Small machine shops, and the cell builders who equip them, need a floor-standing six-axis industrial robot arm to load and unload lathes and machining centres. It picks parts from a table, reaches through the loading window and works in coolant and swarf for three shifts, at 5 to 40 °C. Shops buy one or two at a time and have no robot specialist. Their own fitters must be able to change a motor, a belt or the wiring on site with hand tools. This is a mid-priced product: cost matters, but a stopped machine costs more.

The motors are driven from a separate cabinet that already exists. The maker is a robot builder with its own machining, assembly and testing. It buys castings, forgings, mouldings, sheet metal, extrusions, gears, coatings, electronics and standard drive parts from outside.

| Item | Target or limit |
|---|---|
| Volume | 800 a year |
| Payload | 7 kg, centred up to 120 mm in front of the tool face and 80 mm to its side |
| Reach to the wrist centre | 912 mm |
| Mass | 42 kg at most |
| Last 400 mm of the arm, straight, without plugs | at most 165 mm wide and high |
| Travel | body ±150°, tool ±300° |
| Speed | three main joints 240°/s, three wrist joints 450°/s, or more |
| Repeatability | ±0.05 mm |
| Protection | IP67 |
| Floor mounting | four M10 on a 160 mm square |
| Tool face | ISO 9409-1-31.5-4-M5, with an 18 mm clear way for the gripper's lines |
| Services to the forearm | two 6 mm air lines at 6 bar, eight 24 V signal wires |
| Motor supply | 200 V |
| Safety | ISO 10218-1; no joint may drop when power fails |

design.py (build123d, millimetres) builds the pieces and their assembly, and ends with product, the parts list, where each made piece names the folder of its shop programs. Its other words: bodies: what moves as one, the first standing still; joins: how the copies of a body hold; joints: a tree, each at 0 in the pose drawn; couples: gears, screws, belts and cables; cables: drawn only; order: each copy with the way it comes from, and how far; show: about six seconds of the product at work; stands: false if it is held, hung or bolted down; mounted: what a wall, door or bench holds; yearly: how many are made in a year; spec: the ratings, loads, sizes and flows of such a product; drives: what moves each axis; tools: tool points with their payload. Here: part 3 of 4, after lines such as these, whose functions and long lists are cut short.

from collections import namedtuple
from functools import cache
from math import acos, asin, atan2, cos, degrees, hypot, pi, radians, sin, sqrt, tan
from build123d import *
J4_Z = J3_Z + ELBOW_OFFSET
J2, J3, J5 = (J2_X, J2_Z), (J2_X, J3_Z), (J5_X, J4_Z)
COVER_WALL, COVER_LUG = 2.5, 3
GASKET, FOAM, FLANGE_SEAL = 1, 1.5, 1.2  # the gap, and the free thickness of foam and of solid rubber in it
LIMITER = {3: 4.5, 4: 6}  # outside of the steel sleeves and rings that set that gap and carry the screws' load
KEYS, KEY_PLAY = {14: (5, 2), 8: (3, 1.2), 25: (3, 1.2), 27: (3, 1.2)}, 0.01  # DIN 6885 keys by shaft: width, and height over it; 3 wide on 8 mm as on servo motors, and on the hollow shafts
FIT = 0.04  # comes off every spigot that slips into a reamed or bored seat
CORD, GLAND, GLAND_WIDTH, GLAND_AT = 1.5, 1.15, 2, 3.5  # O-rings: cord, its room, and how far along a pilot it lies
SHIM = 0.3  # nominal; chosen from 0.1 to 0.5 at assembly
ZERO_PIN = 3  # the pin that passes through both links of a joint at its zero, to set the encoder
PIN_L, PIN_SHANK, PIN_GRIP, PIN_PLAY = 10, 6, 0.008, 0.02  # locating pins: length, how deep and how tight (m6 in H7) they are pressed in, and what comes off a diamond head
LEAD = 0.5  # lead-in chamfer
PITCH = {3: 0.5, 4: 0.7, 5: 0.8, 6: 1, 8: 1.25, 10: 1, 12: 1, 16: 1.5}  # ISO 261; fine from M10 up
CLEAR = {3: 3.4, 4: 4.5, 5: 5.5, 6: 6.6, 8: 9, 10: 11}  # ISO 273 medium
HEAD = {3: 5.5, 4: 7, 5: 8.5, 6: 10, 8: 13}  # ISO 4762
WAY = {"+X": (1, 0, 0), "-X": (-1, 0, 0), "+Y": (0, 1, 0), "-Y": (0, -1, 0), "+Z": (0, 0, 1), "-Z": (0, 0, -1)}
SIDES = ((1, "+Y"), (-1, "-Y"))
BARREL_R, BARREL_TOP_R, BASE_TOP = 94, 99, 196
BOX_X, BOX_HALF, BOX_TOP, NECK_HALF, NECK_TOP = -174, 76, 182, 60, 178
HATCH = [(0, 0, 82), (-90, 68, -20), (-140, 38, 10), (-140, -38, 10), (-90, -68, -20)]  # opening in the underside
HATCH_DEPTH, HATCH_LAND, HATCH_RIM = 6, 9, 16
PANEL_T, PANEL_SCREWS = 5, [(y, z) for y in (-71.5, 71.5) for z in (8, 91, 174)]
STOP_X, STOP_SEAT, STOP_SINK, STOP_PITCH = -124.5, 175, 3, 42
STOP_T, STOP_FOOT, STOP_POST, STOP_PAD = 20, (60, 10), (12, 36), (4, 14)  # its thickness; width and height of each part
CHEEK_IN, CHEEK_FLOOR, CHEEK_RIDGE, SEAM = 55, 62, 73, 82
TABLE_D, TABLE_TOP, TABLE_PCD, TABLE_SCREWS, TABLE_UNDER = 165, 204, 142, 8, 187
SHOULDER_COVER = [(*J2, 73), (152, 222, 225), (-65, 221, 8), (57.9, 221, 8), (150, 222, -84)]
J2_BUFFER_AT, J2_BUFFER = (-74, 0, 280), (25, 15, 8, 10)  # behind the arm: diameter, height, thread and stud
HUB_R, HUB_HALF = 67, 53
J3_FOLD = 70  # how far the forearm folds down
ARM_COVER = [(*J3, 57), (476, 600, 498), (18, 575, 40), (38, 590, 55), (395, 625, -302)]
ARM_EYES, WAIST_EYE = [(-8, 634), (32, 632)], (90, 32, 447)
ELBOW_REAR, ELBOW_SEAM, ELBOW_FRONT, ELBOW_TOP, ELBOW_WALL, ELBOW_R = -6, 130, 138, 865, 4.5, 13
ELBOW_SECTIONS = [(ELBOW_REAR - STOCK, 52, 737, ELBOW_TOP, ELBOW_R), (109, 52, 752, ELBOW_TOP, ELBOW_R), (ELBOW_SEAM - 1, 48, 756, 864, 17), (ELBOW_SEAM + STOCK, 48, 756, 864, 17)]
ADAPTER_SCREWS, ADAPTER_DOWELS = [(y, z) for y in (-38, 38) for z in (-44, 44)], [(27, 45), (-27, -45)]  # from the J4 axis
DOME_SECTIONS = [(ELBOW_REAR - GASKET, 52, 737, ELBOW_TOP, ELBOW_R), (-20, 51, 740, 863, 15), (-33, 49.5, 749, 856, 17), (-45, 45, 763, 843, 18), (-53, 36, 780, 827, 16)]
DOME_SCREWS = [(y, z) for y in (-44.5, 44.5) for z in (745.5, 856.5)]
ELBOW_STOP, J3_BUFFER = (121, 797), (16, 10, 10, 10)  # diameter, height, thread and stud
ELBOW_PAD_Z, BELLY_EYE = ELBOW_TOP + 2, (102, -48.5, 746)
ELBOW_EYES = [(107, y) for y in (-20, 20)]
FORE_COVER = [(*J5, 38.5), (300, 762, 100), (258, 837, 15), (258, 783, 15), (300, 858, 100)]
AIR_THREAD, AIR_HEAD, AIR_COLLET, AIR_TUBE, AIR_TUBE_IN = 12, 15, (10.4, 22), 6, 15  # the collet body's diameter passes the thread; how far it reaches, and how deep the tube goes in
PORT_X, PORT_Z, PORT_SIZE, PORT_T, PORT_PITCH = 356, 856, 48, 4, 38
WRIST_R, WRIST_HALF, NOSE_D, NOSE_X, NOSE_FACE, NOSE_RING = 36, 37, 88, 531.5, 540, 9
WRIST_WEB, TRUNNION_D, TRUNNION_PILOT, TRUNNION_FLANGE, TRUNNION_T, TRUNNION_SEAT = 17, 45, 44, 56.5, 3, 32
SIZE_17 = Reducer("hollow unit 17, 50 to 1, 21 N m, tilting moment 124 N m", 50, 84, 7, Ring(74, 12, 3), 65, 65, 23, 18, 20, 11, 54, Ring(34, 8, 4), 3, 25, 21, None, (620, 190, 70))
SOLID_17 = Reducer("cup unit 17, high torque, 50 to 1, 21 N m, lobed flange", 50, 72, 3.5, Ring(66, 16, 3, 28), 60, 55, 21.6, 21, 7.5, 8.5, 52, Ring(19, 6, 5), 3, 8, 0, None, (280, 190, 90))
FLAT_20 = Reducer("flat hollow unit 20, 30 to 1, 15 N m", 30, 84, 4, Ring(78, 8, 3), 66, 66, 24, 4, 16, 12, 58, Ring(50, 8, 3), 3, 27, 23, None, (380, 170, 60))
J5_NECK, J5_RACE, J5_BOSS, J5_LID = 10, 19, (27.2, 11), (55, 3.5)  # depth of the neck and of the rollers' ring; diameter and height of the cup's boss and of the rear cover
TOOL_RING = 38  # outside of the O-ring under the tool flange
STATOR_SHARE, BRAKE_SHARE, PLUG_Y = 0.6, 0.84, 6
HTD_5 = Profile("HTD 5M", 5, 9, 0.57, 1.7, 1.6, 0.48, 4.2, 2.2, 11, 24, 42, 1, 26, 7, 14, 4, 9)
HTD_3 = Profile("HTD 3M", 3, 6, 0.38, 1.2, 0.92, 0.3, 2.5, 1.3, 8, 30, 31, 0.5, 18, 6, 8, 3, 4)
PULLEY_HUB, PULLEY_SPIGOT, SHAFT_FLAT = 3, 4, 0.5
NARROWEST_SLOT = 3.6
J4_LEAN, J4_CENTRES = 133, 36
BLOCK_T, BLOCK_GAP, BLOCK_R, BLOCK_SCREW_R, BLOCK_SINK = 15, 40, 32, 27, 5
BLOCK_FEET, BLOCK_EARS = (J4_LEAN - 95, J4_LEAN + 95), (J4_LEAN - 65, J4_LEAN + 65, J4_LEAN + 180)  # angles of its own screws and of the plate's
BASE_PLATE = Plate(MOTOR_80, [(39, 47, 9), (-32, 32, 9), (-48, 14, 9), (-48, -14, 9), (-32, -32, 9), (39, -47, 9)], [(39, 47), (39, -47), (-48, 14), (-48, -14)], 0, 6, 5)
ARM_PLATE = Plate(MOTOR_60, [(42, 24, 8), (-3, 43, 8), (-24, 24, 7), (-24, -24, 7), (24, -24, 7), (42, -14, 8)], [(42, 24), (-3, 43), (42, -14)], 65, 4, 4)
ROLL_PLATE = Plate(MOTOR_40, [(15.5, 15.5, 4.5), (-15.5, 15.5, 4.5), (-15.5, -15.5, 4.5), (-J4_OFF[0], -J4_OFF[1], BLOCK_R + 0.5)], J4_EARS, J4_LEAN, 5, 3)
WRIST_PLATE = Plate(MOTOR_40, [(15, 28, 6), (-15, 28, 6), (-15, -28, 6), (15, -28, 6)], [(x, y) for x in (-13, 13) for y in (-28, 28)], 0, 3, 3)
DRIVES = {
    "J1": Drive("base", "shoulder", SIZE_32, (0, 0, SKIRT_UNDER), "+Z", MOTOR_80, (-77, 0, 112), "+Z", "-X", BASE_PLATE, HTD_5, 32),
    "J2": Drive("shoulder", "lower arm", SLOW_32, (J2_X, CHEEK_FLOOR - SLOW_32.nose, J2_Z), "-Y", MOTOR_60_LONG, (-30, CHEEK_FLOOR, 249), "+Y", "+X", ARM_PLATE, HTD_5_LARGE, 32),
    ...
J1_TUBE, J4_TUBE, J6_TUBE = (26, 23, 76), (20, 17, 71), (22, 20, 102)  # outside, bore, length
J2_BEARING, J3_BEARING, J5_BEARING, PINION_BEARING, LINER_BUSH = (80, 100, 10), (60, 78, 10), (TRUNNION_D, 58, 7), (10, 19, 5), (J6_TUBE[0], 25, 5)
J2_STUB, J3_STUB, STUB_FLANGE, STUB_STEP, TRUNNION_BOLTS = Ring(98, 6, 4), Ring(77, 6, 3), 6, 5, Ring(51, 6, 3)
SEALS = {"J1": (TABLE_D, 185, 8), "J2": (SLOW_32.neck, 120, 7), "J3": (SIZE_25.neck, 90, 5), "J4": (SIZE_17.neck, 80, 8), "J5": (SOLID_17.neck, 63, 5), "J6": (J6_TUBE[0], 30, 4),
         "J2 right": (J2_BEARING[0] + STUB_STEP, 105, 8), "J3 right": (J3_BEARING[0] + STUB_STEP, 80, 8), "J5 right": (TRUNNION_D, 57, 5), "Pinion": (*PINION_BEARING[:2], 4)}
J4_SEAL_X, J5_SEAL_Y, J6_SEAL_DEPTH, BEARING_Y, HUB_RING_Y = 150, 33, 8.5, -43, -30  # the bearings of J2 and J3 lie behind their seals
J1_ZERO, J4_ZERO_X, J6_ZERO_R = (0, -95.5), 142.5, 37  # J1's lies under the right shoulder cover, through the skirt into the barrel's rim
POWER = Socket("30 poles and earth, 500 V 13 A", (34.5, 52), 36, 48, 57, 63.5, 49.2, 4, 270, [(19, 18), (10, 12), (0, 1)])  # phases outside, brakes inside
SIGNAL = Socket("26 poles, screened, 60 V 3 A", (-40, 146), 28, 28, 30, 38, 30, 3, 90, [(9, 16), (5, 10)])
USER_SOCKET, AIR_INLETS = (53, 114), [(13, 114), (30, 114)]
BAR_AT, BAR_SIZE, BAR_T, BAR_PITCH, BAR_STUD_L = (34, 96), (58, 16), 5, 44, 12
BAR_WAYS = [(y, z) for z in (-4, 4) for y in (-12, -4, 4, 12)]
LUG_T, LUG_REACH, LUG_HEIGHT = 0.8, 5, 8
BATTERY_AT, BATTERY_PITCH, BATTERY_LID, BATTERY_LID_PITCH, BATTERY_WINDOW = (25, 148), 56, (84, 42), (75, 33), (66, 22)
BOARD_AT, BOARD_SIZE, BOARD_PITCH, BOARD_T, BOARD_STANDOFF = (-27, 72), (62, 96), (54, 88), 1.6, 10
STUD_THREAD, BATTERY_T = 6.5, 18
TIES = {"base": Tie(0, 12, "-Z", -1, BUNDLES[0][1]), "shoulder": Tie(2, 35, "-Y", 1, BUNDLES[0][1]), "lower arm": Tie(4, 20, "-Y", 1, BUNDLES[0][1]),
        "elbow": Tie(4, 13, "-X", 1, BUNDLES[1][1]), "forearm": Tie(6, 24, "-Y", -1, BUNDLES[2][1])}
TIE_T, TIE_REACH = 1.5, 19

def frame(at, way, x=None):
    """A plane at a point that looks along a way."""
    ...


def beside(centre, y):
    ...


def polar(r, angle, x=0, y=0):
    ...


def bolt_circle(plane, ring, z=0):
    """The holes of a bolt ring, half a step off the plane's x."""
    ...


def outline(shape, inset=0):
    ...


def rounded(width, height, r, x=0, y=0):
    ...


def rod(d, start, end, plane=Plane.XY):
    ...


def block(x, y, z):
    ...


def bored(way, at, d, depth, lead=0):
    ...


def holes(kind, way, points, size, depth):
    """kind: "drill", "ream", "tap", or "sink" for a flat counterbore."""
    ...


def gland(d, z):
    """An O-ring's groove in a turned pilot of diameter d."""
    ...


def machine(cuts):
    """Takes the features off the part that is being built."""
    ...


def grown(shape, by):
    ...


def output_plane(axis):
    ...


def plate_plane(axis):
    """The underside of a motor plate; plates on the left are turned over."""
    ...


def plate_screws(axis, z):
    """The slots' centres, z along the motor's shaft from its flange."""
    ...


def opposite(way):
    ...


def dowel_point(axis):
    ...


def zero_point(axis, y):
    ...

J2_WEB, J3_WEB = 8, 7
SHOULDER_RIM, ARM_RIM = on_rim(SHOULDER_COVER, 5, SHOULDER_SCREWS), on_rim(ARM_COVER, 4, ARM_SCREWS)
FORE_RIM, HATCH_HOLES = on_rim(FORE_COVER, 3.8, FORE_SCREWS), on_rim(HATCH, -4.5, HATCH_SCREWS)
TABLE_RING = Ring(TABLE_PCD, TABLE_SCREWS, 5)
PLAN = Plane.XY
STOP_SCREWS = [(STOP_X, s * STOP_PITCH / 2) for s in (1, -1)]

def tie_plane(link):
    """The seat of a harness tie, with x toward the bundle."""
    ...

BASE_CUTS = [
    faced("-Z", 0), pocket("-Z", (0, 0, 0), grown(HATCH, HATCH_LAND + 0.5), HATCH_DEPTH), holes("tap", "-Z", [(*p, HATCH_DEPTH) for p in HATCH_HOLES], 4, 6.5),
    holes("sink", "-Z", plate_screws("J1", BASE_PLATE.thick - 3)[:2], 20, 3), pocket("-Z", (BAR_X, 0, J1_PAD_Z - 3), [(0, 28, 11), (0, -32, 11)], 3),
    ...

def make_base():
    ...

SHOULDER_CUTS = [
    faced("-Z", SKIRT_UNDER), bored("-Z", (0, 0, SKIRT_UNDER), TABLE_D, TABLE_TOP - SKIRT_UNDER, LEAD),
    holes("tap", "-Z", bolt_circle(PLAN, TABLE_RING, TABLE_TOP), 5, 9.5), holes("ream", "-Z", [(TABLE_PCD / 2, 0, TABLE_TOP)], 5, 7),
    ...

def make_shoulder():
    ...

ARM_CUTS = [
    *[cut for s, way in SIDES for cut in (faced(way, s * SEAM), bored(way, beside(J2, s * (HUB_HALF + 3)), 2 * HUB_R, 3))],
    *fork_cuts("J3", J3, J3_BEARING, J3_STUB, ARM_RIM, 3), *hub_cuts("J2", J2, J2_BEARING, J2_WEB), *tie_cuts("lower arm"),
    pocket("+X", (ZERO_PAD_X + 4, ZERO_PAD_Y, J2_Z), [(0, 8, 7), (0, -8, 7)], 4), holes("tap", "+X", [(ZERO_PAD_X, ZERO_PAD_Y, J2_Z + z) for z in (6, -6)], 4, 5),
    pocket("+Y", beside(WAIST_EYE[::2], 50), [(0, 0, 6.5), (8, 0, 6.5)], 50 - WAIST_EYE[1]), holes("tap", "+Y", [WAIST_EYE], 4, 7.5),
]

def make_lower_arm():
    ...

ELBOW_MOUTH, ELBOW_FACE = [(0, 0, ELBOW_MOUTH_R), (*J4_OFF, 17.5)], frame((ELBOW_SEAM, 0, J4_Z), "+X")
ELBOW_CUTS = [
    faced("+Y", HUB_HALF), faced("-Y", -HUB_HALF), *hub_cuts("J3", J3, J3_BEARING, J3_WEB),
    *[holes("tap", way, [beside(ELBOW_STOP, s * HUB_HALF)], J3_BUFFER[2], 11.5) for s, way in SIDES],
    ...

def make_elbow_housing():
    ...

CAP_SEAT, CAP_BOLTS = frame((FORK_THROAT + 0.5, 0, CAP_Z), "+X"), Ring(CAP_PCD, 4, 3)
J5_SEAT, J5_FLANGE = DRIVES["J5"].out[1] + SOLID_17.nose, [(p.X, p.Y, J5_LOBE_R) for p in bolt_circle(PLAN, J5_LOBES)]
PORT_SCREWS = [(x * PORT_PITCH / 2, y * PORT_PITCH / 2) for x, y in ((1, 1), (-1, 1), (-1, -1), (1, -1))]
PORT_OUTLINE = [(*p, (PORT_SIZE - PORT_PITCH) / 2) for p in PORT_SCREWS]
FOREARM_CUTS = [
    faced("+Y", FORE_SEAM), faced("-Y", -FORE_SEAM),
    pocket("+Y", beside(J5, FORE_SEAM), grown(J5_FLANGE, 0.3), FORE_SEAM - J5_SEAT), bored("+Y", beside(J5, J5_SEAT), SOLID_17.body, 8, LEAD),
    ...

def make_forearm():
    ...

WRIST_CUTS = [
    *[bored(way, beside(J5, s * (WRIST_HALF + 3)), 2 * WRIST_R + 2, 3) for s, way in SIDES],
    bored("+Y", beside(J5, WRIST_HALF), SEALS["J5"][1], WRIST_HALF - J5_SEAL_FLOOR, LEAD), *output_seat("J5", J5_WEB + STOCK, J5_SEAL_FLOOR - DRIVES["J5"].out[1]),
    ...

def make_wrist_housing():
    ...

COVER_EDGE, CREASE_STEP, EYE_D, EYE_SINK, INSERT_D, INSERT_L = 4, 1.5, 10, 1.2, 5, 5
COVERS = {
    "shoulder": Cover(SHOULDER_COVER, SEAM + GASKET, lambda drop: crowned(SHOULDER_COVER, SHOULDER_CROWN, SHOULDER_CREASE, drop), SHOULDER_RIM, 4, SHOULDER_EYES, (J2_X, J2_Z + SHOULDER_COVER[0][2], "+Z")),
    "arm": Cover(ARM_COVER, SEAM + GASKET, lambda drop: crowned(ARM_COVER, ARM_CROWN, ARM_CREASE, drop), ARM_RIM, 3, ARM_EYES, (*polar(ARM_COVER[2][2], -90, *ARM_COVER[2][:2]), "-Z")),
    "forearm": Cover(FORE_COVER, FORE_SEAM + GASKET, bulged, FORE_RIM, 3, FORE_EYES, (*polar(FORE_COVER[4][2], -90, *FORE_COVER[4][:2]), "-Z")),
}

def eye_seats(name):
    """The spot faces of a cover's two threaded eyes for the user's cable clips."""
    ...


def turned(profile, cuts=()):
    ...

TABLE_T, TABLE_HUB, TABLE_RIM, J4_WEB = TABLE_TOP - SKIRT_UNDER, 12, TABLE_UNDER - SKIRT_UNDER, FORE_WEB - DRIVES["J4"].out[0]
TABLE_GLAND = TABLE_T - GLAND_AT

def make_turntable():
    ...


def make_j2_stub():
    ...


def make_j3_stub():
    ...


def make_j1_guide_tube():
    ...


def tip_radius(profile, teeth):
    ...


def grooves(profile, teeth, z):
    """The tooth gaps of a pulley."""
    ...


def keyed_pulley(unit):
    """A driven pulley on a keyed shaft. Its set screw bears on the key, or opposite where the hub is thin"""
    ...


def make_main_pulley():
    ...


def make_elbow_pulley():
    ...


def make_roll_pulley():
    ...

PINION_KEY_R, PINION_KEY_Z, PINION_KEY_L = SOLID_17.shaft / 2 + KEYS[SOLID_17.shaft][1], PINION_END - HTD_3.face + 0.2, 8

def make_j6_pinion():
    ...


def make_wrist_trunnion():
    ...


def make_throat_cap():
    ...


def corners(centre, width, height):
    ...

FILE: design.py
def flat(shape, thick, round_holes, slots=(), slant=0, slot_width=0, window=None):
    """A plate with round holes (x, y, diameter), tensioning slots and a window."""
    with BuildPart() as plate:
        with BuildSketch():
            add(outline(shape))
            if window:
                add(outline(window), mode=Mode.SUBTRACT)
            for x, y, d in round_holes:
                with Locations((x, y)):
                    Circle(d / 2, mode=Mode.SUBTRACT)
            for slot in slots:
                with Locations(slot):
                    SlotCenterToCenter(2, slot_width, rotation=slant, mode=Mode.SUBTRACT)
        extrude(amount=thick)
    return plate.part


def motor_threads(plate):
    return [(p.X, p.Y, plate.motor.bolts.m) for p in bolt_circle(PLAN, plate.motor.bolts)]


def motor_plate(plate, more=()):
    return flat(plate.outline, plate.thick, [(0, 0, plate.motor.pilot + 0.4), *motor_threads(plate), *more], plate.slots, plate.slant, max(CLEAR[plate.m], NARROWEST_SLOT))


def make_base_motor_plate():
    return motor_plate(BASE_PLATE)


def make_arm_motor_plate():
    return motor_plate(ARM_PLATE)


def make_roll_motor_plate():
    """The guide tube's hole is centred on it at the belt's full take-up."""
    return motor_plate(ROLL_PLATE, [(*polar(-J4_CENTRES - 1, J4_LEAN), J4_TUBE[0] + 3)])


def block_screws(angles, z):
    return [(*polar(BLOCK_SCREW_R, a), z) for a in angles]


BLOCK_CUTS = [holes("sink", "-Z", block_screws(BLOCK_FEET, 0), 6, BLOCK_SINK), holes("drill", "-Z", block_screws(BLOCK_FEET, 0), CLEAR[3], BLOCK_T + 0.5), holes("tap", "-Z", block_screws(BLOCK_EARS, 0), 3, 8.5)]


def make_j4_motor_block(drilled=True):
    with BuildPart() as horseshoe:
        with BuildSketch() as face:
            Circle(BLOCK_R)
            SlotCenterPoint(polar(BLOCK_R, J4_LEAN), (0, 0), BLOCK_GAP, mode=Mode.SUBTRACT)
            fillet(face.vertices().sort_by(Axis((0, 0, 0), polar(1, J4_LEAN)))[-2:], 2)
        extrude(amount=BLOCK_T)
        machine(BLOCK_CUTS * drilled)
    return horseshoe.part


def make_wrist_motor_plate():
    return motor_plate(WRIST_PLATE)


PANEL = rounded(2 * BOX_HALF, BOX_TOP - 3, 6, 0, BOX_TOP / 2 - 0.5)
BOARD_SCREWS, BATTERY_SCREWS, LID_SCREWS = corners(BOARD_AT, *BOARD_PITCH), corners(BATTERY_AT, BATTERY_PITCH, 0)[:2], corners(BATTERY_AT, *BATTERY_LID_PITCH)
LID, LID_WINDOW = rounded(*BATTERY_LID, 4.5, *BATTERY_AT), rounded(*BATTERY_WINDOW, 3, *BATTERY_AT)
PANEL_THREADS = [*[(*p, socket.m) for socket in (POWER, SIGNAL) for p in corners(socket.at, socket.pitch, socket.pitch)], *[(*p, 3) for p in LID_SCREWS],
                 *[(*p, AIR_THREAD) for p in AIR_INLETS], (*USER_SOCKET, 16)]
BAR_STUDS, BAR_THREADS = corners((0, 0), BAR_PITCH, 0)[:2], [(*p, 3) for p in BAR_WAYS]
PORT_THREADS, HATCH_T = [(0, 0, 16)], 2


def make_connector_panel():
    return flat(PANEL, PANEL_T, [*[(*p, CLEAR[4]) for p in PANEL_SCREWS], *[(*socket.at, socket.rear + 0.5) for socket in (POWER, SIGNAL)], *PANEL_THREADS], window=LID_WINDOW)


def make_earth_bar():
    """Its two plain holes clear the flanges of the weld studs"""
    return flat(rounded(*BAR_SIZE, 3), BAR_T, [*[(*p, 6) for p in BAR_STUDS], *BAR_THREADS])


def make_battery_lid():
    """The battery pack comes out on it, while the panel stays shut"""
    return flat(LID, PANEL_T, [(*p, CLEAR[3]) for p in LID_SCREWS])


def make_battery_gasket():
    return flat(LID, FOAM, [(*p, LIMITER[3]) for p in LID_SCREWS], window=grown(LID_WINDOW, 2))


ADAPTER_T, ADAPTER = ELBOW_FRONT - ELBOW_SEAM, rounded(2 * ELBOW_SECTIONS[-1][1], 107, ELBOW_SECTIONS[-1][4])
ADAPTER_CUTS = [bored("+Z", (0, 0, ADAPTER_T), SIZE_17.body, ADAPTER_T + 0.5, LEAD), holes("tap", "+Z", bolt_circle(PLAN, SIZE_17.bolts, ADAPTER_T), 3, ADAPTER_T + 1),
                *[holes(kind, "+Z", [(*p, ADAPTER_T) for p in ADAPTER_SCREWS], d, depth) for kind, d, depth in (("sink", 9.5, 5), ("drill", CLEAR[5], ADAPTER_T + 0.5))],
                holes("ream", "+Z", [(*p, ADAPTER_T) for p in ADAPTER_DOWELS], 4, ADAPTER_T + 1)]


def make_j4_adapter():
    with BuildPart() as plate:
        with BuildSketch():
            add(outline(ADAPTER))
        extrude(amount=ADAPTER_T)
        machine(ADAPTER_CUTS)
    return plate.part


STOP_CUTS = [holes("drill", "+Y", [(y, STOP_FOOT[1], STOP_T / 2) for _, y in STOP_SCREWS], CLEAR[8], STOP_FOOT[1] + 0.5)]


def make_j1_stop(drilled=True):
    with BuildPart() as stop:
        with BuildSketch() as tee:
            for size in (STOP_FOOT, STOP_POST):
                Rectangle(*size, align=(Align.CENTER, Align.MIN))
            fillet([v for v in tee.vertices() if v.Y > 1], 2)
        extrude(amount=STOP_T)
        machine(STOP_CUTS * drilled)
    return stop.part


def make_bottom_plate():
    return flat(grown(HATCH, HATCH_LAND), HATCH_T, [(*p, CLEAR[4]) for p in HATCH_HOLES])


def make_port_plate():
    return flat(PORT_OUTLINE, PORT_T, [*[(*p, CLEAR[3]) for p in PORT_SCREWS], *PORT_THREADS])


def make_battery_board():
    return flat(rounded(*BOARD_SIZE, 3), BOARD_T, [(*p, 3.2) for p in corners((0, 0), *BOARD_PITCH)])


def gasket(shape, width, screws, m):
    with BuildPart() as seal:
        with BuildSketch():
            add(outline(shape))
            add(outline([(x, y, max(r, width + 1) if r > 0 else r) for x, y, r in shape], width), mode=Mode.SUBTRACT)
            with Locations(*screws):
                Circle(LIMITER[m] / 2 + 2.3)
                Circle(LIMITER[m] / 2, mode=Mode.SUBTRACT)
            add(outline(shape), mode=Mode.INTERSECT)
        extrude(amount=FOAM)
    return seal.part


def make_shoulder_gasket():
    return gasket(SHOULDER_COVER, 4.5, SHOULDER_RIM, 4)


def make_arm_gasket():
    return gasket(ARM_COVER, 4.5, ARM_RIM, 3)


def make_forearm_gasket():
    return gasket(FORE_COVER, 4.5, FORE_RIM, 3)


def make_elbow_gasket():
    _, half, bottom, top, r = DOME_SECTIONS[0]
    return gasket(rounded(2 * half, top - bottom - 1, r, 0, (top + bottom) / 2), 4, DOME_SCREWS, 3)


def make_panel_gasket():
    return gasket(PANEL, 5, PANEL_SCREWS, 4)


def make_port_gasket():
    return flat(PORT_OUTLINE, FOAM, [*[(*p, LIMITER[3]) for p in PORT_SCREWS], (0, 0, 30)])


def make_bottom_gasket():
    return gasket(grown(HATCH, HATCH_LAND), HATCH_LAND, HATCH_HOLES, 4)


# ================================================================ bought pieces
def keyed(profile, key, top, depth):
    """A turned fastener with a hexagon socket."""
    with BuildPart() as fastener:
        add(turned(profile))
        with BuildSketch(PLAN.offset(top)):
            RegularPolygon(key / 2, 6, major_radius=False)
        extrude(amount=-depth, mode=Mode.SUBTRACT)
    return fastener.part


@cache
def make_screw(m, length):
    return keyed([(0, -length), (m / 2, -length, 0.3), (m / 2, 0), (HEAD[m] / 2, 0), (HEAD[m] / 2, m, 0.3), (0, m)], max(m - 1, 2.5), m, m / 2)


def make_button_screw(m, length):
    return keyed([(0, -length), (m / 2, -length, 0.3), (m / 2, 0), (0.95 * m, 0), (0.95 * m, 0.1 * m), (0.75 * m, 0.35 * m), (0.45 * m, 0.55 * m), (0, 0.55 * m)], 2.5, 0.55 * m, 0.35 * m)


def make_set_screw(m, length):
    return keyed([(0, -length), (m / 2, -length, 0.4), (m / 2, 0), (0, 0)], m / 2, 0, m / 2)


def make_ring(bore, outside, width):
    return turned([(bore / 2, 0), (outside / 2, 0), (outside / 2, width), (bore / 2, width)])


def make_dowel(d, length):
    return turned([(0, 0), (d / 2, 0, 0.3), (d / 2, length, 0.3), (0, length)])


def make_diamond_pin(d):
    """Its head bears on two lands toward y, a fifth of its diameter wide, and lets its hole lie 0.05 off either way along x"""
    r, head = (d + PIN_GRIP) / 2, (d - PIN_PLAY) / 2
    with BuildPart() as pin:
        add(turned([(0, 0), (r, 0, 0.3), (r, PIN_SHANK), (head, PIN_SHANK), (head, PIN_L, LEAD), (0, PIN_L)]))
        with BuildSketch(PLAN.offset(PIN_SHANK)):
            Circle(d)
            Polygon((0.4 * d, 0), (0, 0.65 * d), (-0.4 * d, 0), (0, -0.65 * d), align=None, mode=Mode.SUBTRACT)
        extrude(amount=PIN_L, mode=Mode.SUBTRACT)
    return pin.part


def make_o_ring(outside):
    with BuildPart() as ring:
        Torus((outside - CORD) / 2, CORD / 2)
    return ring.part


def make_key(width, length):
    return flat([(width / 2, 0, width / 2), (length - width / 2, 0, width / 2)], width, [])


def make_trunnion_shim():
    with BuildPart() as shim:
        add(make_ring(TRUNNION_PILOT + 0.2, TRUNNION_FLANGE, SHIM))
        machine([holes("drill", "+Z", bolt_circle(PLAN, TRUNNION_BOLTS, SHIM), CLEAR[3], SHIM)])
    return shim.part


def make_bearing_ring(size, inner):
    """The outer ring is drawn with the balls and shields."""
    r, outside, width = size[0] / 2, size[1] / 2, size[2]
    race, land = r + 0.32 * (outside - r), r + 0.68 * (outside - r)
    track = [(race, width / 2 - 1), (race - 0.6, width / 2 - 0.6), (race - 0.6, width / 2 + 0.6), (race, width / 2 + 1)]
    if inner:
        return turned([(r, 0, 0.3), (race, 0), *track, (race, width), (r, width, 0.3)])
    balls = [(x + 0.03, z) for x, z in [(race, width - 0.3), *track[::-1], (race, 0.3)]]
    return turned([*balls, (land, 0.3), (land, 0), (outside, 0, 0.3), (outside, width, 0.3), (land, width), (land, width - 0.3)])


def make_lip_seal(size):
    r, outside, width = (size[0] - FIT) / 2, size[1] / 2, size[2]
    return turned([(r + 1, 0), (outside, 0), (outside, width, 0.4), (outside - 1.5, width), (outside - 1.5, 1.5), (r + 2.2, 1.5), (r + 1.6, width - 1), (r, width - 1), (r, width - 2)])


def reducer_length(unit):
    return unit.nose + unit.thick + unit.back


def housing_cuts(unit):
    through = [holes("drill", "+Z", bolt_circle(PLAN, unit.bolts, -unit.nose), CLEAR[unit.bolts.m], unit.thick)]
    roll = [holes("tap", "-Z", block_screws(BLOCK_FEET, -reducer_length(unit)), 3, 7),
            holes("ream", "-Y", [(0, -unit.flange / 2, J4_ZERO_X - DRIVES["J4"].out[0])], ZERO_PIN, 4)]
    return through + roll * (unit is SIZE_17)


def pilot_gland(axis):
    """Where the O-ring lies on the side of the flange that is piloted. J1's pilot is inside its lip seal, and has none."""
    unit = DRIVES[axis].reducer
    return {"+Z": [], "-Y": [GLAND_AT - unit.nose], "+X": [-unit.nose - unit.thick - GLAND_AT]}[DRIVES[axis].way]


def output_cuts(axis):
    unit = DRIVES[axis].reducer
    return [holes("tap", "+Z", bolt_circle(PLAN, unit.out_bolts), unit.out_bolts.m, 2 * unit.out_bolts.m + 1), holes("ream", "+Z", [output_plane(axis).to_local_coords(dowel_point(axis))], unit.dowel, PIN_SHANK)]


def input_cuts(unit):
    return [holes("tap", "-Z", bolt_circle(PLAN, unit.in_bolts, -reducer_length(unit) - unit.tail), 3, 8)] if unit.in_bolts else []


def reducer_inside(unit):
    """Depth of the output bearing, and radius of the flexspline."""
    return J5_RACE if unit is SOLID_17 else 2 * unit.out_bolts.m + 4, unit.cup


def make_reducer_housing(axis):
    unit = DRIVES[axis].reducer
    (deep, cup), end = reducer_inside(unit), -reducer_length(unit)
    r, neck, flange, seat, hole = (unit.body - FIT) / 2, (unit.neck - FIT) / 2, unit.flange / 2, unit.out / 2 + 0.03, unit.shaft / 2 + 0.03
    step, roof = [(r, -J5_NECK, LEAD), (neck, -J5_NECK)] * (neck < r), -0.1 - deep
    rear = [(J5_LID[0] / 2, end, LEAD), (J5_LID[0] / 2, end + J5_LID[1]), (r, end + J5_LID[1], LEAD)] if unit is SOLID_17 else [(r, end, LEAD)]
    with BuildPart() as case:
        add(turned([(hole, end), *rear, (r, end + unit.back), (flange, end + unit.back), (flange, -unit.nose, 0.3), (r, -unit.nose), *step, (neck, -3.5, 0.4), (seat, -3.5), (seat, roof),
                    (cup + 0.2, roof), (cup + 0.2, end + 3), (hole, end + 3)], housing_cuts(unit) + [gland(unit.body, z) for z in pilot_gland(axis)]))
        if unit is SOLID_17:
            extrude(outline(J5_FLANGE), -end, both=True, mode=Mode.INTERSECT)
    return case.part


def make_reducer_output(axis):
    unit = DRIVES[axis].reducer
    (deep, cup), rim, hole, r = reducer_inside(unit), 4 - reducer_length(unit), unit.shaft / 2 + 0.2, (unit.out - FIT) / 2
    seal = [(TOOL_RING / 2, 0), (TOOL_RING / 2, -GLAND), (TOOL_RING / 2 - GLAND_WIDTH, -GLAND), (TOOL_RING / 2 - GLAND_WIDTH, 0)] * (axis == "J6")
    floor, race = [(hole, -deep), (cup - 1, -deep)], [(cup, -deep)]
    if unit is SOLID_17:
        floor, race = [(hole, -J5_BOSS[1]), (J5_BOSS[0] / 2, -J5_BOSS[1]), (J5_BOSS[0] / 2, -4), (cup - 1, -4)], [(cup, -4), (cup + 0.9, -4), (cup + 0.9, -deep)]
    return turned([*floor, (cup - 1, rim), (cup, rim), *race, (r, -deep), (r, 0, LEAD), *seal, (hole, 0)], output_cuts(axis))


def make_reducer_input(unit):
    cam, back, r = reducer_inside(unit)[1] - 1.2, -reducer_length(unit), (unit.shaft - FIT) / 2
    end, bore = back - unit.tail, unit.bore / 2
    mouth = [(bore, end + PULLEY_SPIGOT + 0.5), (bore + 1.5, end + PULLEY_SPIGOT + 0.5), (bore + 1.5, end, LEAD)] if unit.in_bolts else [(bore, end)]
    with BuildPart() as shaft:
        add(turned([*mouth, (r, end, LEAD), (r, back + 3.1), (cam, back + 3.1), (cam, back + 12), (r, back + 12), (r, -4), (bore, -4)], input_cuts(unit)))
        if not unit.in_bolts:
            add(shaft_key(unit.shaft, (end + (3 if unit is FLAT_20 else LEAD), back - 1)))
        if unit.bore and not unit.in_bolts:
            add([rod(unit.bore, end, 0), block((SHAFT_FLAT - unit.shaft / 2, -20), (-9, 9), (end, back - 1))], mode=Mode.SUBTRACT)
    return shaft.part


def make_motor_stator(motor):
    r, end, hole = motor.square / 2 - 0.2, -STATOR_SHARE * motor.length, motor.shaft / 2 + 0.03
    with BuildPart() as case:
        add(flat(rounded(motor.square, motor.square, motor.square / 8), motor.flange, [(0, 0, motor.pilot), *[(p.X, p.Y, CLEAR[motor.bolts.m]) for p in bolt_circle(PLAN, motor.bolts)]]).moved(Pos(0, 0, -motor.flange)))
        add(turned([(hole, end), (r, end), (r, 0), (motor.pilot / 2, 0), (motor.pilot / 2, 2.5, LEAD), (hole, 2.5), (hole, -10), (0.55 * r, -10), (0.55 * r, end + 6), (hole, end + 6)]))
    return case.part


def shaft_key(shaft, span, play=0):
    """A parallel key toward +x, or with play its keyway."""
    width, height = KEYS[shaft]
    return block((0, shaft / 2 + height + 10 * play), (-(width + play) / 2, (width + play) / 2), span)


def make_motor_rotor(motor):
    r, core, end = (motor.shaft - FIT) / 2, 0.26 * motor.square, 6.1 - STATOR_SHARE * motor.length
    with BuildPart() as rotor:
        add(turned([(0, 5 - motor.length), (r, 5 - motor.length), (r, end), (core, end), (core, -10.1), (r, -10.1), (r, motor.reach, LEAD), (0, motor.reach)]))
        add(shaft_key(motor.shaft, (4, motor.reach - 1)))
    return rotor.part


def plug_point(motor, signal):
    return Vector(motor.square / 2 - 3, -PLUG_Y if signal else PLUG_Y, -(STATOR_SHARE + BRAKE_SHARE) / 2 * motor.length)


def make_motor_brake(motor):
    """The brake's case carries the two keyed sockets, for power and for the encoder."""
    front, rear = -STATOR_SHARE * motor.length, -BRAKE_SHARE * motor.length
    with BuildPart() as brake:
        add(make_ring(motor.shaft + 0.4, motor.square - 1, front - rear).moved(Pos(0, 0, rear)))
        add(block((motor.square / 2 - 8, 50), (-40, 40), (rear, front)), mode=Mode.SUBTRACT)
        add([block((p.X - 6, p.X), (p.Y - 3.5, p.Y + 3.5), (p.Z - 7, p.Z + 7)) for p in (plug_point(motor, False), plug_point(motor, True))])
    return brake.part


def make_motor_encoder(motor):
    r, hole, front = 0.42 * motor.square, motor.shaft / 2 + 0.2, -BRAKE_SHARE * motor.length
    return turned([(0, -motor.length), (r, -motor.length, 2), (r, front), (hole, front), (hole, 4 - motor.length), (0, 4 - motor.length)])


def motor_pulley_cuts(profile):
    return [holes("tap", "+X", [(profile.hub / 2, 0, profile.hub_l / 2)], profile.m, (profile.hub - profile.bore) / 2 + 1)]


def make_motor_pulley(profile):
    r, low = tip_radius(profile, profile.teeth), profile.hub_l + profile.rim_t
    high, rim = low + profile.face, profile.rim / 2
    with BuildPart() as pulley:
        add(turned([(profile.bore / 2, 0, 0.3), (profile.hub / 2, 0), (profile.hub / 2, profile.hub_l), (rim, profile.hub_l), (rim, low), (r, low), (r, high), (rim, high),
                    (rim, high + profile.rim_t), (profile.bore / 2, high + profile.rim_t)], motor_pulley_cuts(profile)))
        add([grooves(profile, profile.teeth, low), shaft_key(profile.bore, (0, high + profile.rim_t), KEY_PLAY)], mode=Mode.SUBTRACT)
    return pulley.part


def belt_run(axis):
    """The belt's middle plane, with its origin on the motor and x toward the joint, and the centre distance."""
    drive = DRIVES[axis]
    way, profile = Vector(WAY[drive.motor_way]), drive.profile
    start = Vector(drive.at) + way * (profile.gap + profile.hub_l + profile.rim_t + profile.face / 2)
    reach = Vector(DRIVES["J5" if axis == "J6" else axis].out) - start
    reach -= way * reach.dot(way)
    return Plane(start, x_dir=reach.normalized(), z_dir=way), reach.length


def belt_name(axis):
    profile, teeth, span = DRIVES[axis].profile, DRIVES[axis].teeth, belt_run(axis)[1]
    count = round(2 * span / profile.pitch + (teeth + profile.teeth) / 2)
    return f"timing belt {profile.name}, {profile.width} wide, endless, {count * profile.pitch} long, {count} teeth"


def make_belt(axis):
    """Its teeth are drawn on the free spans only"""
    profile, span = DRIVES[axis].profile, belt_run(axis)[1]
    wheels = [(span, 0, tip_radius(profile, DRIVES[axis].teeth)), (0, 0, tip_radius(profile, profile.teeth))]
    lean = (wheels[0][2] - wheels[1][2]) / span
    with BuildPart() as belt:
        with BuildSketch():
            add(outline(wheels, -profile.back))
            add(outline(wheels), mode=Mode.SUBTRACT)
            with Locations([(x, s * (wheels[1][2] + lean * x - profile.depth / 4)) for x in range(13, int(span) - 12, profile.pitch) for s in (1, -1)]):
                Rectangle(profile.pitch / 2, 1.2 * profile.depth)
        extrude(amount=profile.width / 2, both=True)
    return belt.part


def hexagon(key, height, profile, bore=()):
    """A fitting: a hexagon on z = 0, a turned body through it, and a turned hollow."""
    with BuildPart() as fitting:
        with BuildSketch():
            RegularPolygon(key / 2, 6, major_radius=False)
        extrude(amount=height)
        add(turned(profile))
        add(turned(bore), mode=Mode.SUBTRACT)
    return fitting.part


def make_weld_stud():
    return turned([(0, 0), (2.75, 0), (2.75, 1, 0.25), (1.75, 1), (1.75, 2), (2, 2), (2, BAR_STUD_L, 0.4), (0, BAR_STUD_L)])


def make_tapped_stud():
    floor = BOARD_STANDOFF - STUD_THREAD
    return turned([(0, 0), (3.25, 0), (3.25, 1, 0.25), (2.5, 1), (2.5, BOARD_STANDOFF, 0.2), (1.5, BOARD_STANDOFF), (1.5, floor), (0, floor)])


def make_flange_nut():
    return hexagon(7, 4.6, [(0, 0), (5, 0), (5, 0.8), (3.4, 1.5), (0, 1.5)], [(0, 0), (2, 0), (2, 4.6), (0, 4.6)])


def make_harness_tie(bundle):
    """As it is drawn tight on the bundle."""
    with BuildPart() as tie:
        add(flat([(0, 0, 5), (TIE_REACH, 0, 2.2)], TIE_T, [(0, 0, CLEAR[4])]))
        add(frame((TIE_REACH, 2.4, bundle / 2 + TIE_T), "-Y") * make_ring(bundle - 0.1, bundle + 2 * TIE_T - 0.2, 4.8))
    return tie.part


def make_earth_lug():
    with BuildPart() as lug:
        add(flat([(0, 0, 4), (-9, 0, 1.5)], 1, [(0, 0, 4.3)]))
        add(rod(3.6, 7, 14, frame((0, 0, 2), "-X")))
    return lug.part


def make_bar_lug():
    with BuildPart() as lug:
        add(flat([(0, 0, 2.8), (LUG_REACH, 0, 1.7)], LUG_T, [(0, 0, 3.2)]))
        add(rod(3.2, 0, LUG_HEIGHT, Plane((LUG_REACH, 0, 0))))
    return lug.part


def make_air_port():
    """A 3 mm key reaches its inner hexagon through the outlet."""
    (body, end), r, stop = AIR_COLLET, AIR_THREAD / 2, AIR_TUBE_IN - AIR_COLLET[1]
    return keyed([(0, stop), (AIR_TUBE / 2 + 0.05, stop), (AIR_TUBE / 2 + 0.05, -end), (body / 2 - 0.5, -end), (body / 2 - 0.5, 1 - end), (4, 1 - end), (4, 2.5 - end), (body / 2, 2.5 - end),
                  (body / 2, -8), (r, -8), (r, 0), (AIR_HEAD / 2, 0), (AIR_HEAD / 2, 4, LEAD), (2.5, 4), (2.5, -1), (0, -1)], 3, -1, -stop)


def make_port_plug():
    return keyed([(0, -8), (AIR_THREAD / 2, -8), (AIR_THREAD / 2, 0), (AIR_HEAD / 2, 0), (AIR_HEAD / 2, 3, LEAD), (0, 3)], 6, 3, 4)


def make_grease_plug():
    return keyed([(0, -6), (2.5, -6), (2.5, 0), (4, 0), (4, 2.5, LEAD), (0, 2.5)], 2.5, 2.5, 2)


def make_zero_plug():
    return turned([(0, -5), (ZERO_PIN / 2 + 0.35, -5, LEAD), (ZERO_PIN / 2 + 0.35, 0), (2.7, 0), (2.7, 2), (0, 2)])


def make_user_socket():
    return hexagon(19, 3, [(0, -20), (7, -20), (7, -6), (8, -6), (8, 1), (7, 1), (7, 9, LEAD), (0, 9)], [(4, 1), (5.5, 1), (5.5, 9), (0, 9), (0, 7), (4, 7)])


def socket_flange(socket, thick):
    return flat(rounded(socket.flange, socket.flange, 3), thick, [(0, 0, socket.rear), *[(*p, CLEAR[socket.m]) for p in corners((0, 0), socket.pitch, socket.pitch)]])


def make_panel_socket(socket):
    r = socket.barrel / 2
    with BuildPart() as shell:
        add(socket_flange(socket, 3))
        add(turned([(0, -13), (socket.rear / 2, -13, 1), (socket.rear / 2, 1), (r, 1), (r, 16, LEAD), (r - 2, 16), (r - 2, 6), (0, 6)]))
        with PolarLocations(r - 2.5, 1, socket.key), Locations((0, 0, 11)):
            Box(2, 2, 10)
        for radius, count in socket.pins:
            with PolarLocations(radius, count), Locations((0, 0, 9)):
                Cylinder(0.8, 8)
    return shell.part


def make_battery_pack():
    with BuildPart() as pack:
        add(flat(rounded(BATTERY_PITCH + 8, 20, 3), 2, [(s * BATTERY_PITCH / 2, 0, CLEAR[3]) for s in (1, -1)]))
        add(flat(rounded(BATTERY_PITCH - 10, 20, 3), BATTERY_T, []))
    return pack.part


def make_buffer(d, height, m, stud):
    return turned([(0, -stud), (m / 2, -stud, 0.3), (m / 2, 0), (d / 2, 0), (d / 2, height, 1.5), (d / 6, height), (d / 6, height - 2), (0, height - 2)])


# ================================================================ the parts list: what each piece is, and where its copies go
OLIVE = "#858760"
PIECES, SHAPES, PLACES, BODIES = {}, {}, {}, {"base": []}


def fit(name, entry, shape, body, places=(PLAN,)):
    """Enters copies of a piece, and gives their names."""
    PIECES[name], SHAPES[name] = entry, shape
    first = len(PLACES.setdefault(name, []))
    PLACES[name] += [place.location for place in places]
    copies = [f"{name}-{first + k + 1}" for k in range(len(places))]
    BODIES.setdefault(body, []).extend(copies)
    return copies


def copies_of(name):
    piece = SHAPES[name]()
    return [place * piece for place in PLACES[name]]


def thread(m, start, end, male=False):
    return {"male": male, "d": m, "pitch": PITCH[m], "from": list(start), "to": list(end)}


def threads(cuts):
    return [thread(cut.size, p, p - Vector(WAY[cut.way]) * cut.depth) for cut in cuts if cut.kind == "tap" for p in cut.points]


def sheet_threads(tapped, thick):
    return [holes("tap", "+Z", [(x, y, thick)], m, thick) for x, y, m in tapped]


def made(name, shape, material, finish, body, places=(PLAN,), cuts=()):
    return fit(name, {"folder": name.lower().replace(" ", "_"), "material": material, "finish": finish, "threads": threads(cuts)}, shape, body, places)


def bought(name, sold_as, shape, body, places, **more):
    return fit(name, {"bought": sold_as, **more}, shape, body, places)


def screws(m, length, body, points, way):
    """Every screw, stud and fitting but the earth screws goes in with medium threadlocker, which also seals the threads that pass through a wall.
    That liquid cracks PC-ABS, so the screws of the covers and of their eyes have a dry nylon coat all round instead (DIN 267-28)"""
    return bought(f"Screw M{m}x{length}", f"ISO4762 M{m}x{length}", lambda: make_screw(m, length), body, [frame(p, way) for p in points], finish="blackened steel")


def button_screws(length, body, points, way):
    return bought(f"Button screw M4x{length}", f"ISO7380 M4x{length}", lambda: make_button_screw(4, length), body, [frame(p, way) for p in points], finish="blackened steel")


def set_screw(m, length, body, plane, tip, z):
    """The step that drives a set screw along a plane's x, until its tip is at that x."""
    out = plane.x_dir * (1 if tip > 0 else -1)
    place = Plane(plane.from_local_coords((tip, 0, z)) + out * length, x_dir=plane.z_dir, z_dir=out)
    return put(bought(f"Set screw M{m}x{length}", f"ISO4026 M{m}x{length}", lambda: make_set_screw(m, length), body, [place]), out, 16)


def dowel(d, length, body, plane):
    return bought(f"Dowel {d}x{length}", f"ISO2338 {d}x{length}", lambda: make_dowel(d, length), body, [plane])


def diamond_pin(d, body, face, at):
    """Clocks a piece about the pilot or dowel at a face's origin, and leaves the distance between the two free."""
    return bought(f"Diamond pin {d}x{PIN_L}", f"diamond locating pin {d} x {PIN_L}, hardened, shank m6, head {d - PIN_PLAY:g}", lambda: make_diamond_pin(d), body,
                  [Plane(at, x_dir=at - face.origin, z_dir=face.z_dir).offset(-PIN_SHANK)], material="steel", finish="ground steel")


def o_ring(outside, body, plane, way):
    size = f"{outside - 2 * CORD:g}x{CORD}"
    return put(bought(f"O-ring {size}", f"ORING {size}", lambda: make_o_ring(outside), body, [plane], material="rubber NBR", finish="black rubber"), way, 45)


def buffer(name, size, body, at, way, **more):
    d, height, m, stud = size
    return put(bought(name, f"urethane buffer {d} x {height} on a steel core, stud M{m} x {PITCH[m]}", lambda: make_buffer(*size), body, [frame(at, way)], material="steel",
                      threads=[thread(m, (0, 0, 0), (0, 0, -stud), True)], **more), way)


def bearing(name, size, outer_body, inner_body, plane):
    sold_as = "ball bearing {} x {} x {}, thin section, sealed, clearance C4".format(*size)
    return [bought(f"{name} {'inner' if inner else 'outer'} ring", sold_as, lambda inner=inner: make_bearing_ring(size, inner), body, [plane], material="bearing steel", finish="ground steel")[0]
            for inner, body in ((False, outer_body), (True, inner_body))]


def put(copies, way=None, travel=40):
    return {"put": list(copies), **({"from": list(WAY.get(way, way) if isinstance(way, str) else way), "travel": travel} if way is not None else {})}


def group(name, steps, way, travel):
    """A unit that is built on the bench and then put in."""
    return [{"group": name, "steps": steps}, put(["@" + name], way, travel)]


JOINS, JOINTS, COUPLES, MOTORS, WHEELS, ORDER = [], [], [], {}, {}, []
PAINT, RESIN = f"{OLIVE} paint", f"{OLIVE} plastic"
CAST, ALLOY = ("aluminium A356", PAINT), ("aluminium 7075-T6", "aluminium")  # the foundry supplies the castings solution treated and aged to T6
STEEL_PLATE, HEAT_SINK, GEAR_STEEL = ("mild steel S235", "zinc steel"), ("aluminium 6061-T6", "aluminium"), ("case-hardening steel 16MnCr5", "bright steel")


def hinge(name, on, at, way, moves=None, **more):
    JOINTS.append({"name": name, "type": "hinge", "on": on, "moves": moves or name, "at": list(at), "axis": list(WAY[way]), **more})


def pressed(copies, into):
    JOINS.extend([copy, into, "press"] for copy in copies)
    return copies


def snapped(copies, into):
    JOINS.extend([copy, into, "snap"] for copy in copies)
    return copies


def foam(name, shape, body, plane):
    """A gasket, squeezed by a third in the gap over a plane."""
    return made(name, shape, "foam", "black rubber", body, [plane.offset((GASKET - FOAM) / 2)])


def gap_rings(m, body, points, way):
    """Rings in a gasket's eyes, on which a metal lid is clamped; the points lie on the casting."""
    return put(bought(f"Gap ring M{m}", f"spacer washer {CLEAR[m]} x {LIMITER[m]} x {GASKET}", lambda: make_ring(CLEAR[m], LIMITER[m], GASKET), body, [frame(p, way) for p in points],
                      material="stainless steel", finish="stainless steel"), way)


def limiters(m, lid, body, points, way):
    """Sleeves through a moulded cover and its gasket, from the screws' seats; their split seam springs against the hole."""
    length = COVER_LUG + GASKET
    return put(pressed(bought(f"Limiter M{m}x{length}", f"compression limiter for M{m}, split seam, {LIMITER[m]} x {length}", lambda: make_ring(CLEAR[m], LIMITER[m], -length), body,
                              [frame(p, way) for p in points], material="spring steel", finish="blackened steel"), lid[0]), way)


def harness_tie(link, name="Harness tie", travel=40):
    """The strap is closed round the bundle, and its eye is screwed down."""
    seat, tie = tie_plane(link), TIES[link]
    strap = bought(name, "cable tie 4.8 wide with a screw eye", lambda: make_harness_tie(tie.bundle), link, [seat], material="PA6", finish="black plastic")
    return [{"put": strap, "in_place": "tied"}, put(screws(4, 8, link, [seat.offset(TIE_T).origin], tie.look), tie.look, travel)]


def zero_plug(axis, y):
    """Closes a zeroing hole once the pin is drawn."""
    return put(pressed(bought("Zeroing plug", f"sealing plug for a {ZERO_PIN} mm hole, nbr", make_zero_plug, DRIVES[axis].on, [frame(zero_point(axis, y), "-Y")], material="rubber", finish="black rubber"),
                       DRIVES[axis].on.capitalize() + "-1"), "-Y")


def lip_seal(axis, body, seat, plane, compound="nbr"):
    size = SEALS[axis]
    return pressed(bought(f"{axis} lip seal", "rotary shaft seal {} x {} x {}, {}".format(*size, compound), lambda: make_lip_seal(size), body, [plane], material="rubber", finish="black rubber"), seat)


def reducer(axis):
    """The three parts of an axis's reducer, and the bench steps that ready it."""
    drive, place = DRIVES[axis], [output_plane(axis)]
    unit, sold_as = drive.reducer, "strain wave reducer, " + drive.reducer.name
    rows = (("housing", lambda: make_reducer_housing(axis), drive.on, housing_cuts(unit), "grey steel"), ("flexspline", lambda: make_reducer_output(axis), drive.moves, output_cuts(axis), "bright steel"),
            ("wave generator", lambda: make_reducer_input(unit), f"{axis} input", input_cuts(unit), "bright steel"))
    parts = [bought(f"{axis} reducer {name}", sold_as, shape, body, place, material="alloy steel", finish=finish, grams=grams, threads=threads(cuts))[0]
             for (name, shape, body, cuts, finish), grams in zip(rows, unit.grams)]
    hinge(f"{axis} input", drive.on, drive.out, "+" + drive.way[1])
    COUPLES.append({"follows": f"{axis} input", "drive": axis, "ratio": -unit.ratio, "between": [parts[2], parts[1]], "unit": True})
    return [put(parts), put(pressed(diamond_pin(unit.dowel, drive.moves, place[0], dowel_point(axis)), parts[1]), drive.way),
            *[o_ring(unit.body, drive.on, place[0].offset(z), "-" + drive.way[1]) for z in pilot_gland(axis)]]


def flange_screws(axis, length, way):
    drive, unit = DRIVES[axis], DRIVES[axis].reducer
    return put(screws(unit.bolts.m, length, drive.on, bolt_circle(output_plane(axis), unit.bolts, -unit.nose - unit.thick * (way != drive.way)), way), way, length + 4)


def output_screws(axis, length, web, travel=120):
    drive, ring = DRIVES[axis], DRIVES[axis].reducer.out_bolts
    return put(screws(ring.m, length, drive.moves, bolt_circle(output_plane(axis), ring, web), drive.way), drive.way, travel)

def driven_pulley(axis, name, shape, body=None):
    drive, unit = DRIVES[axis], DRIVES["J5" if axis == "J6" else axis].reducer
    body, way = body or f"{axis} input", drive.motor_way if axis == "J6" else opposite(drive.way)
    if unit.in_bolts:
        plane = frame(drive.out, way).offset(reducer_length(unit) + unit.tail)
        wheel = made(name, shape, *ALLOY, body, [plane])
        held = put(screws(3, 16, body, bolt_circle(plane, unit.in_bolts, PULLEY_HUB + HTD_5.face - 4), way), way, 20)
    else:
        run, span = belt_run(axis)
        plane = frame(run.from_local_coords((span, 0)), way).offset(-HTD_3.face / 2)
        wheel = made(name, shape, *ALLOY, body, [plane], keyed_pulley(unit)[1])
        length, tip = (3, SHAFT_FLAT - unit.shaft / 2) if unit.bore else (10, PINION_KEY_R)
        held = set_screw(3, length, body, plane, tip, HTD_3.face / 2)
    WHEELS[axis] = (wheel[0], body)
    return [put(wheel, way, 30), held]


def motor_side(axis):
    """The J6 motor sits one link before its reducer."""
    return DRIVES[axis]._replace(on="forearm") if axis == "J6" else DRIVES[axis]


def motor_unit(axis, plate_name, plate_shape, way, travel, length, metal=STEEL_PLATE):
    """A motor on its plate, with the endless belt looped over its flanged pulley. As it goes in, the belt slides onto the plain pulley; the plate is then drawn back in its slots and screwed down."""
    drive = motor_side(axis)
    motor, profile, shaft, rear, rotor = drive.motor, drive.profile, drive.motor_way, opposite(drive.motor_way), f"{axis} rotor"
    plane, sold_as = frame(drive.at, shaft, drive.plugs), f"AC servo motor 200 V, {motor.name}, with 24 V brake and absolute encoder"
    rows = (("stator", make_motor_stator, drive.on, "black paint"), ("rotor", make_motor_rotor, rotor, "bright steel"), ("brake", make_motor_brake, drive.on, "grey steel"), ("encoder", make_motor_encoder, drive.on, "#a02018 plastic"))
    parts = [bought(f"{axis} motor {name}", sold_as, lambda shape=shape: shape(motor), body, [plane], material="steel", finish=finish, grams=grams)[0] for (name, shape, body, finish), grams in zip(rows, motor.grams)]
    plate = made(plate_name, plate_shape, *metal, drive.on, [plate_plane(axis)], sheet_threads(motor_threads(drive.plate), drive.plate.thick))
    pulley = bought("J2 motor pulley" if axis == "J2" else f"Motor pulley {profile.name}", f"timing pulley {profile.name}, {profile.teeth} teeth, {profile.width} mm belt, bore {profile.bore}", lambda: make_motor_pulley(profile), rotor,
                    [plane.offset(profile.gap)], material="aluminium 6061", finish="aluminium", threads=threads(motor_pulley_cuts(profile)))
    hinge(rotor, drive.on, drive.at, "+" + shaft[1])
    MOTORS[axis] = (parts[:2], pulley[0])
    run, span = belt_run(axis)
    band = bought(f"{axis} belt", belt_name(axis), lambda: make_belt(axis), drive.on, [run], material="rubber", finish="black rubber")
    COUPLES.append({"follows": rotor, "drive": WHEELS[axis][1], "between": [pulley[0], WHEELS[axis][0]], "belt": band[0]})
    bench = [put(plate), put(parts, rear), put(screws(motor.bolts.m, motor.flange + drive.plate.thick, drive.on, bolt_circle(plane, motor.bolts, -motor.flange), rear), rear, motor.length),
             put(pulley, shaft), set_screw(profile.m, 4, rotor, plane, motor.shaft / 2 + KEYS[motor.shaft][1], profile.gap + profile.hub_l / 2),
             {"put": band, "path": [[round(v, 2) for v in move] for move in (run.x_dir * -span, run.z_dir * 20)]}]
    return [*group(f"{axis} motor", bench, way, travel), put(screws(drive.plate.m, length, drive.on, plate_screws(axis, drive.plate.thick * (way == shaft)), way), way, length + 2)]


def hub_steps(axis, centre, size, casting):
    """A link on the bench, with the support bearing and both seals pressed into its hub."""
    drive = DRIVES[axis]
    rings = bearing(f"{axis} bearing", size, drive.moves, drive.on, frame(beside(centre, BEARING_Y), "+Y"))
    pressed(rings[:1], casting[0])
    return [put(casting), put(rings, "-Y"), *[put(lip_seal(name, drive.moves, casting[0], frame(beside(centre, s * HUB_HALF), opposite(way))), way) for name, (s, way) in zip((axis, f"{axis} right"), SIDES)]]


def support(axis, centre, shape, bolts):
    """The hollow stub slips through the right cheek into its seal and bearing, so the reducer alone locates the joint."""
    plane, body = frame(beside(centre, -CHEEK_FLOOR), "+Y"), DRIVES[axis].on
    axle = made(f"{axis} stub", shape, *ALLOY, body, [plane])
    return [*group(f"{axis} stub", [put(axle), o_ring(SEALS[f"{axis} right"][0], body, plane.offset(GLAND_AT), "+Y")], "-Y", 60),
            put(screws(bolts.m, 12, body, bolt_circle(plane, bolts, -STUB_FLANGE), "-Y"), "-Y"), zero_plug(axis, -CHEEK_FLOOR)]


def covers(name, body, seal, left, right, length):
    cover, steps = COVERS[name], []
    for (s, way), hand, shape in zip(SIDES, ("Left", "Right"), (left, right)):
        shell, seats = made(f"{hand} {name} cover", shape, "PC-ABS", RESIN, body), [(x, s * y, z) for x, y, z in eye_seats(name)]
        heads = [beside(p, s * (cover.seam + COVER_LUG)) for p in cover.rim]
        # The inserts are knurled and melted in, not pressed cold
        inserts = pressed(bought("Insert M4", f"INSERT M4x{INSERT_L}", lambda: make_ring(4, INSERT_D, -INSERT_L), body, [frame(p, way) for p in seats]), shell[0])
        steps += [put(foam(f"{name.capitalize()} gasket", seal, body, frame((0, s * (cover.seam - GASKET / 2) + GASKET / 2, 0), "-Y")), way),
                  *group(f"{hand} {name} cover", [put(shell), put(inserts, way), limiters(cover.m, shell, body, heads, way), put(button_screws(4, body, seats, way), way)], way, 50),
                  put(screws(cover.m, length, body, heads, way), way)]
    return steps


# Positive angles at J2, J3 and J5 lower the tool. Stops meet 1 to 2 degrees beyond the ranges of J1, J2 and J3; the wrist's limits are the controller's.
RANGES = {"J1": (-170, 170), "J2": (-80, 135), "J3": (-190, J3_FOLD), "J4": (-190, 190), "J5": (-120, 120), "J6": (-360, 360)}
RATINGS = {"J1": (150, 350, 300), "J2": (164, 350, 280), "J3": (82, 160, 360), "J4": (20, 44, 550), "J5": (17, 39, 550), "J6": (11, 27, 1000)}  # rated and peak N m, degrees a second
for joint, row in DRIVES.items():
    hinge(joint, row.on, row.out, "+" + row.way[1], row.moves, range=list(RANGES[joint]))

# ---------------------------------------------------------------- base and J1
base = made("Base", make_base, *CAST, "base", cuts=BASE_CUTS)
table = made("Turntable", make_turntable, *ALLOY, "shoulder", [output_plane("J1")])
stop = frame((STOP_X - STOP_T / 2, 0, STOP_SEAT), "+X")
post = made("J1 stop", make_j1_stop, "structural steel S355", "zinc steel", "base", [stop])
pads = bought("J1 stop buffer", "urethane pad {} x {} x {}, 90 Shore A".format(*STOP_PAD, STOP_T), lambda: flat(rounded(*STOP_PAD, 0.3), STOP_T, []), "base",
              [frame(stop.from_local_coords((s * (STOP_POST[0] + STOP_PAD[0]) / 2, STOP_POST[1] - 2 - STOP_PAD[1] / 2)), "+X") for s in (1, -1)], material="TPU", finish="black rubber")
JOINS += [[pad, post[0], "glue"] for pad in pads]
ORDER += [
    put(base), *group("J1 reducer", reducer("J1"), "+Z", 80), flange_screws("J1", 14, "+Z"),
    put(lip_seal("J1", "base", base[0], frame((0, 0, BASE_TOP), "-Z")), "+Z"),
    *group("J1 stop", [put(post), put(pads[:1], "+Y"), put(pads[1:], "-Y")], "+Z", 40), put(screws(8, 25, "base", [(*p, STOP_SEAT + STOP_FOOT[1]) for p in STOP_SCREWS], "+Z"), "+Z"),
    put(table, "+Z"), output_screws("J1", 20, TABLE_HUB), put(pressed(diamond_pin(5, "shoulder", PLAN.offset(TABLE_TOP), Vector(TABLE_PCD / 2, 0, TABLE_TOP)), table[0]), "+Z"),
    o_ring(TABLE_D, "shoulder", output_plane("J1").offset(TABLE_GLAND), "+Z"), *driven_pulley("J1", "Main pulley", make_main_pulley),
    put(snapped(made("J1 guide tube", make_j1_guide_tube, "acetal (POM)", "white plastic", "shoulder", [PLAN.offset(TABLE_TOP)]), table[0]), "+Z", 90),
    put(made("Shoulder", make_shoulder, *CAST, "shoulder", cuts=SHOULDER_CUTS), "+Z"), put(screws(5, 25, "shoulder", bolt_circle(PLAN, TABLE_RING, TABLE_UNDER), "-Z"), "-Z", 220),
    *motor_unit("J1", "Base motor plate", make_base_motor_plate, "-Z", 160, 14),
    buffer("J2 stop buffer", J2_BUFFER, "shoulder", J2_BUFFER_AT, "+Z", finish="black rubber", grams=25),
]

# ---------------------------------------------------------------- lower arm and J2
arm = made("Lower arm", make_lower_arm, *CAST, "lower arm", cuts=ARM_CUTS)
ORDER += [
    *group("lower arm", hub_steps("J2", J2, J2_BEARING, arm), "+Z", 160),
    *group("J2 reducer", reducer("J2"), "+Y", 90), flange_screws("J2", 14, "+Y"), output_screws("J2", 16, J2_WEB), *support("J2", J2, make_j2_stub, J2_STUB),
    *driven_pulley("J2", "Main pulley", make_main_pulley), *motor_unit("J2", "Arm motor plate", make_arm_motor_plate, "+Y", 190, 10),
    put(screws(4, 6, "lower arm", [WAIST_EYE], "+Y"), "+Y"),
]

# ---------------------------------------------------------------- elbow, J3 and J4
elbow = made("Elbow housing", make_elbow_housing, *CAST, "elbow", cuts=ELBOW_CUTS)
# The adapter's milled face is bedded on the elbow's in anaerobic flange sealant
adapter = made("J4 adapter", make_j4_adapter, "aluminium 6061-T6", PAINT, "elbow", [ELBOW_FACE], ADAPTER_CUTS)
round_seat, diamond_seat = [frame(ELBOW_FACE.from_local_coords(p), "+X") for p in ADAPTER_DOWELS]
block_face = output_plane("J4").offset(-reducer_length(SIZE_17) - BLOCK_T)
j3_buffers = [buffer("J3 stop buffer", J3_BUFFER, "elbow", beside(ELBOW_STOP, s * HUB_HALF), way, finish=RESIN, grams=15) for s, way in SIDES]
ORDER += [
    *group("elbow", hub_steps("J3", J3, J3_BEARING, elbow) + j3_buffers, "+Z", 130),
    *group("J3 reducer", reducer("J3"), "+Y", 90), flange_screws("J3", 14, "+Y"), output_screws("J3", 16, J3_WEB), *support("J3", J3, make_j3_stub, J3_STUB),
    *driven_pulley("J3", "Elbow pulley", make_elbow_pulley), *motor_unit("J3", "Arm motor plate", make_arm_motor_plate, "+Y", 160, 10),
    put(pressed(dowel(4, PIN_L, "elbow", round_seat.offset(-PIN_SHANK)), elbow[0]), "+X"), put(pressed(diamond_pin(4, "elbow", round_seat, diamond_seat.origin), elbow[0]), "+X"),
    {"group": "J4 drive", "steps": [put(adapter), *group("J4 reducer", reducer("J4"), "+X", 50), flange_screws("J4", 14, "+X"), *driven_pulley("J4", "Roll pulley", make_roll_pulley),
                                    put(made("J4 motor block", make_j4_motor_block, *HEAT_SINK, "elbow", [block_face], BLOCK_CUTS), "-X"),
                                    put(screws(3, 16, "elbow", [block_face.from_local_coords(p) for p in block_screws(BLOCK_FEET, BLOCK_SINK)], "-X"), "-X"),
                                    *motor_unit("J4", "Roll motor plate", make_roll_motor_plate, "-X", 40, 12, HEAT_SINK)]},
    {"put": ["@J4 drive"], "path": [[6.5, 0, 0], [0, 7.5, -6.5], [135, 0, 0]]},  # in off centre, then across into the motor's corner
    put(screws(5, 14, "elbow", [ELBOW_FACE.from_local_coords((*p, ADAPTER_T - 5)) for p in ADAPTER_SCREWS], "+X"), "+X"),
    put(button_screws(6, "elbow", [(*p, ELBOW_PAD_Z) for p in ELBOW_EYES], "+Z"), "+Z"),
]

# ---------------------------------------------------------------- forearm, J5 and J6
forearm = made("Forearm", make_forearm, *CAST, "forearm", cuts=FOREARM_CUTS)
wrist = made("Wrist housing", make_wrist_housing, *CAST, "wrist", cuts=WRIST_CUTS)
across, ahead, nose = frame(beside(J5, 0), "-Y"), frame(beside(J5, 0), "+X"), frame((NOSE_FACE, 0, J4_Z), "+X")
cap = made("Throat cap", make_throat_cap, "aluminium 6061-T6", PAINT, "forearm", [CAP_SEAT])
trunnion = made("Wrist trunnion", make_wrist_trunnion, *ALLOY, "wrist", [across])
pinion = made("J6 pinion", make_j6_pinion, *GEAR_STEEL, "J6 pinion", [across])
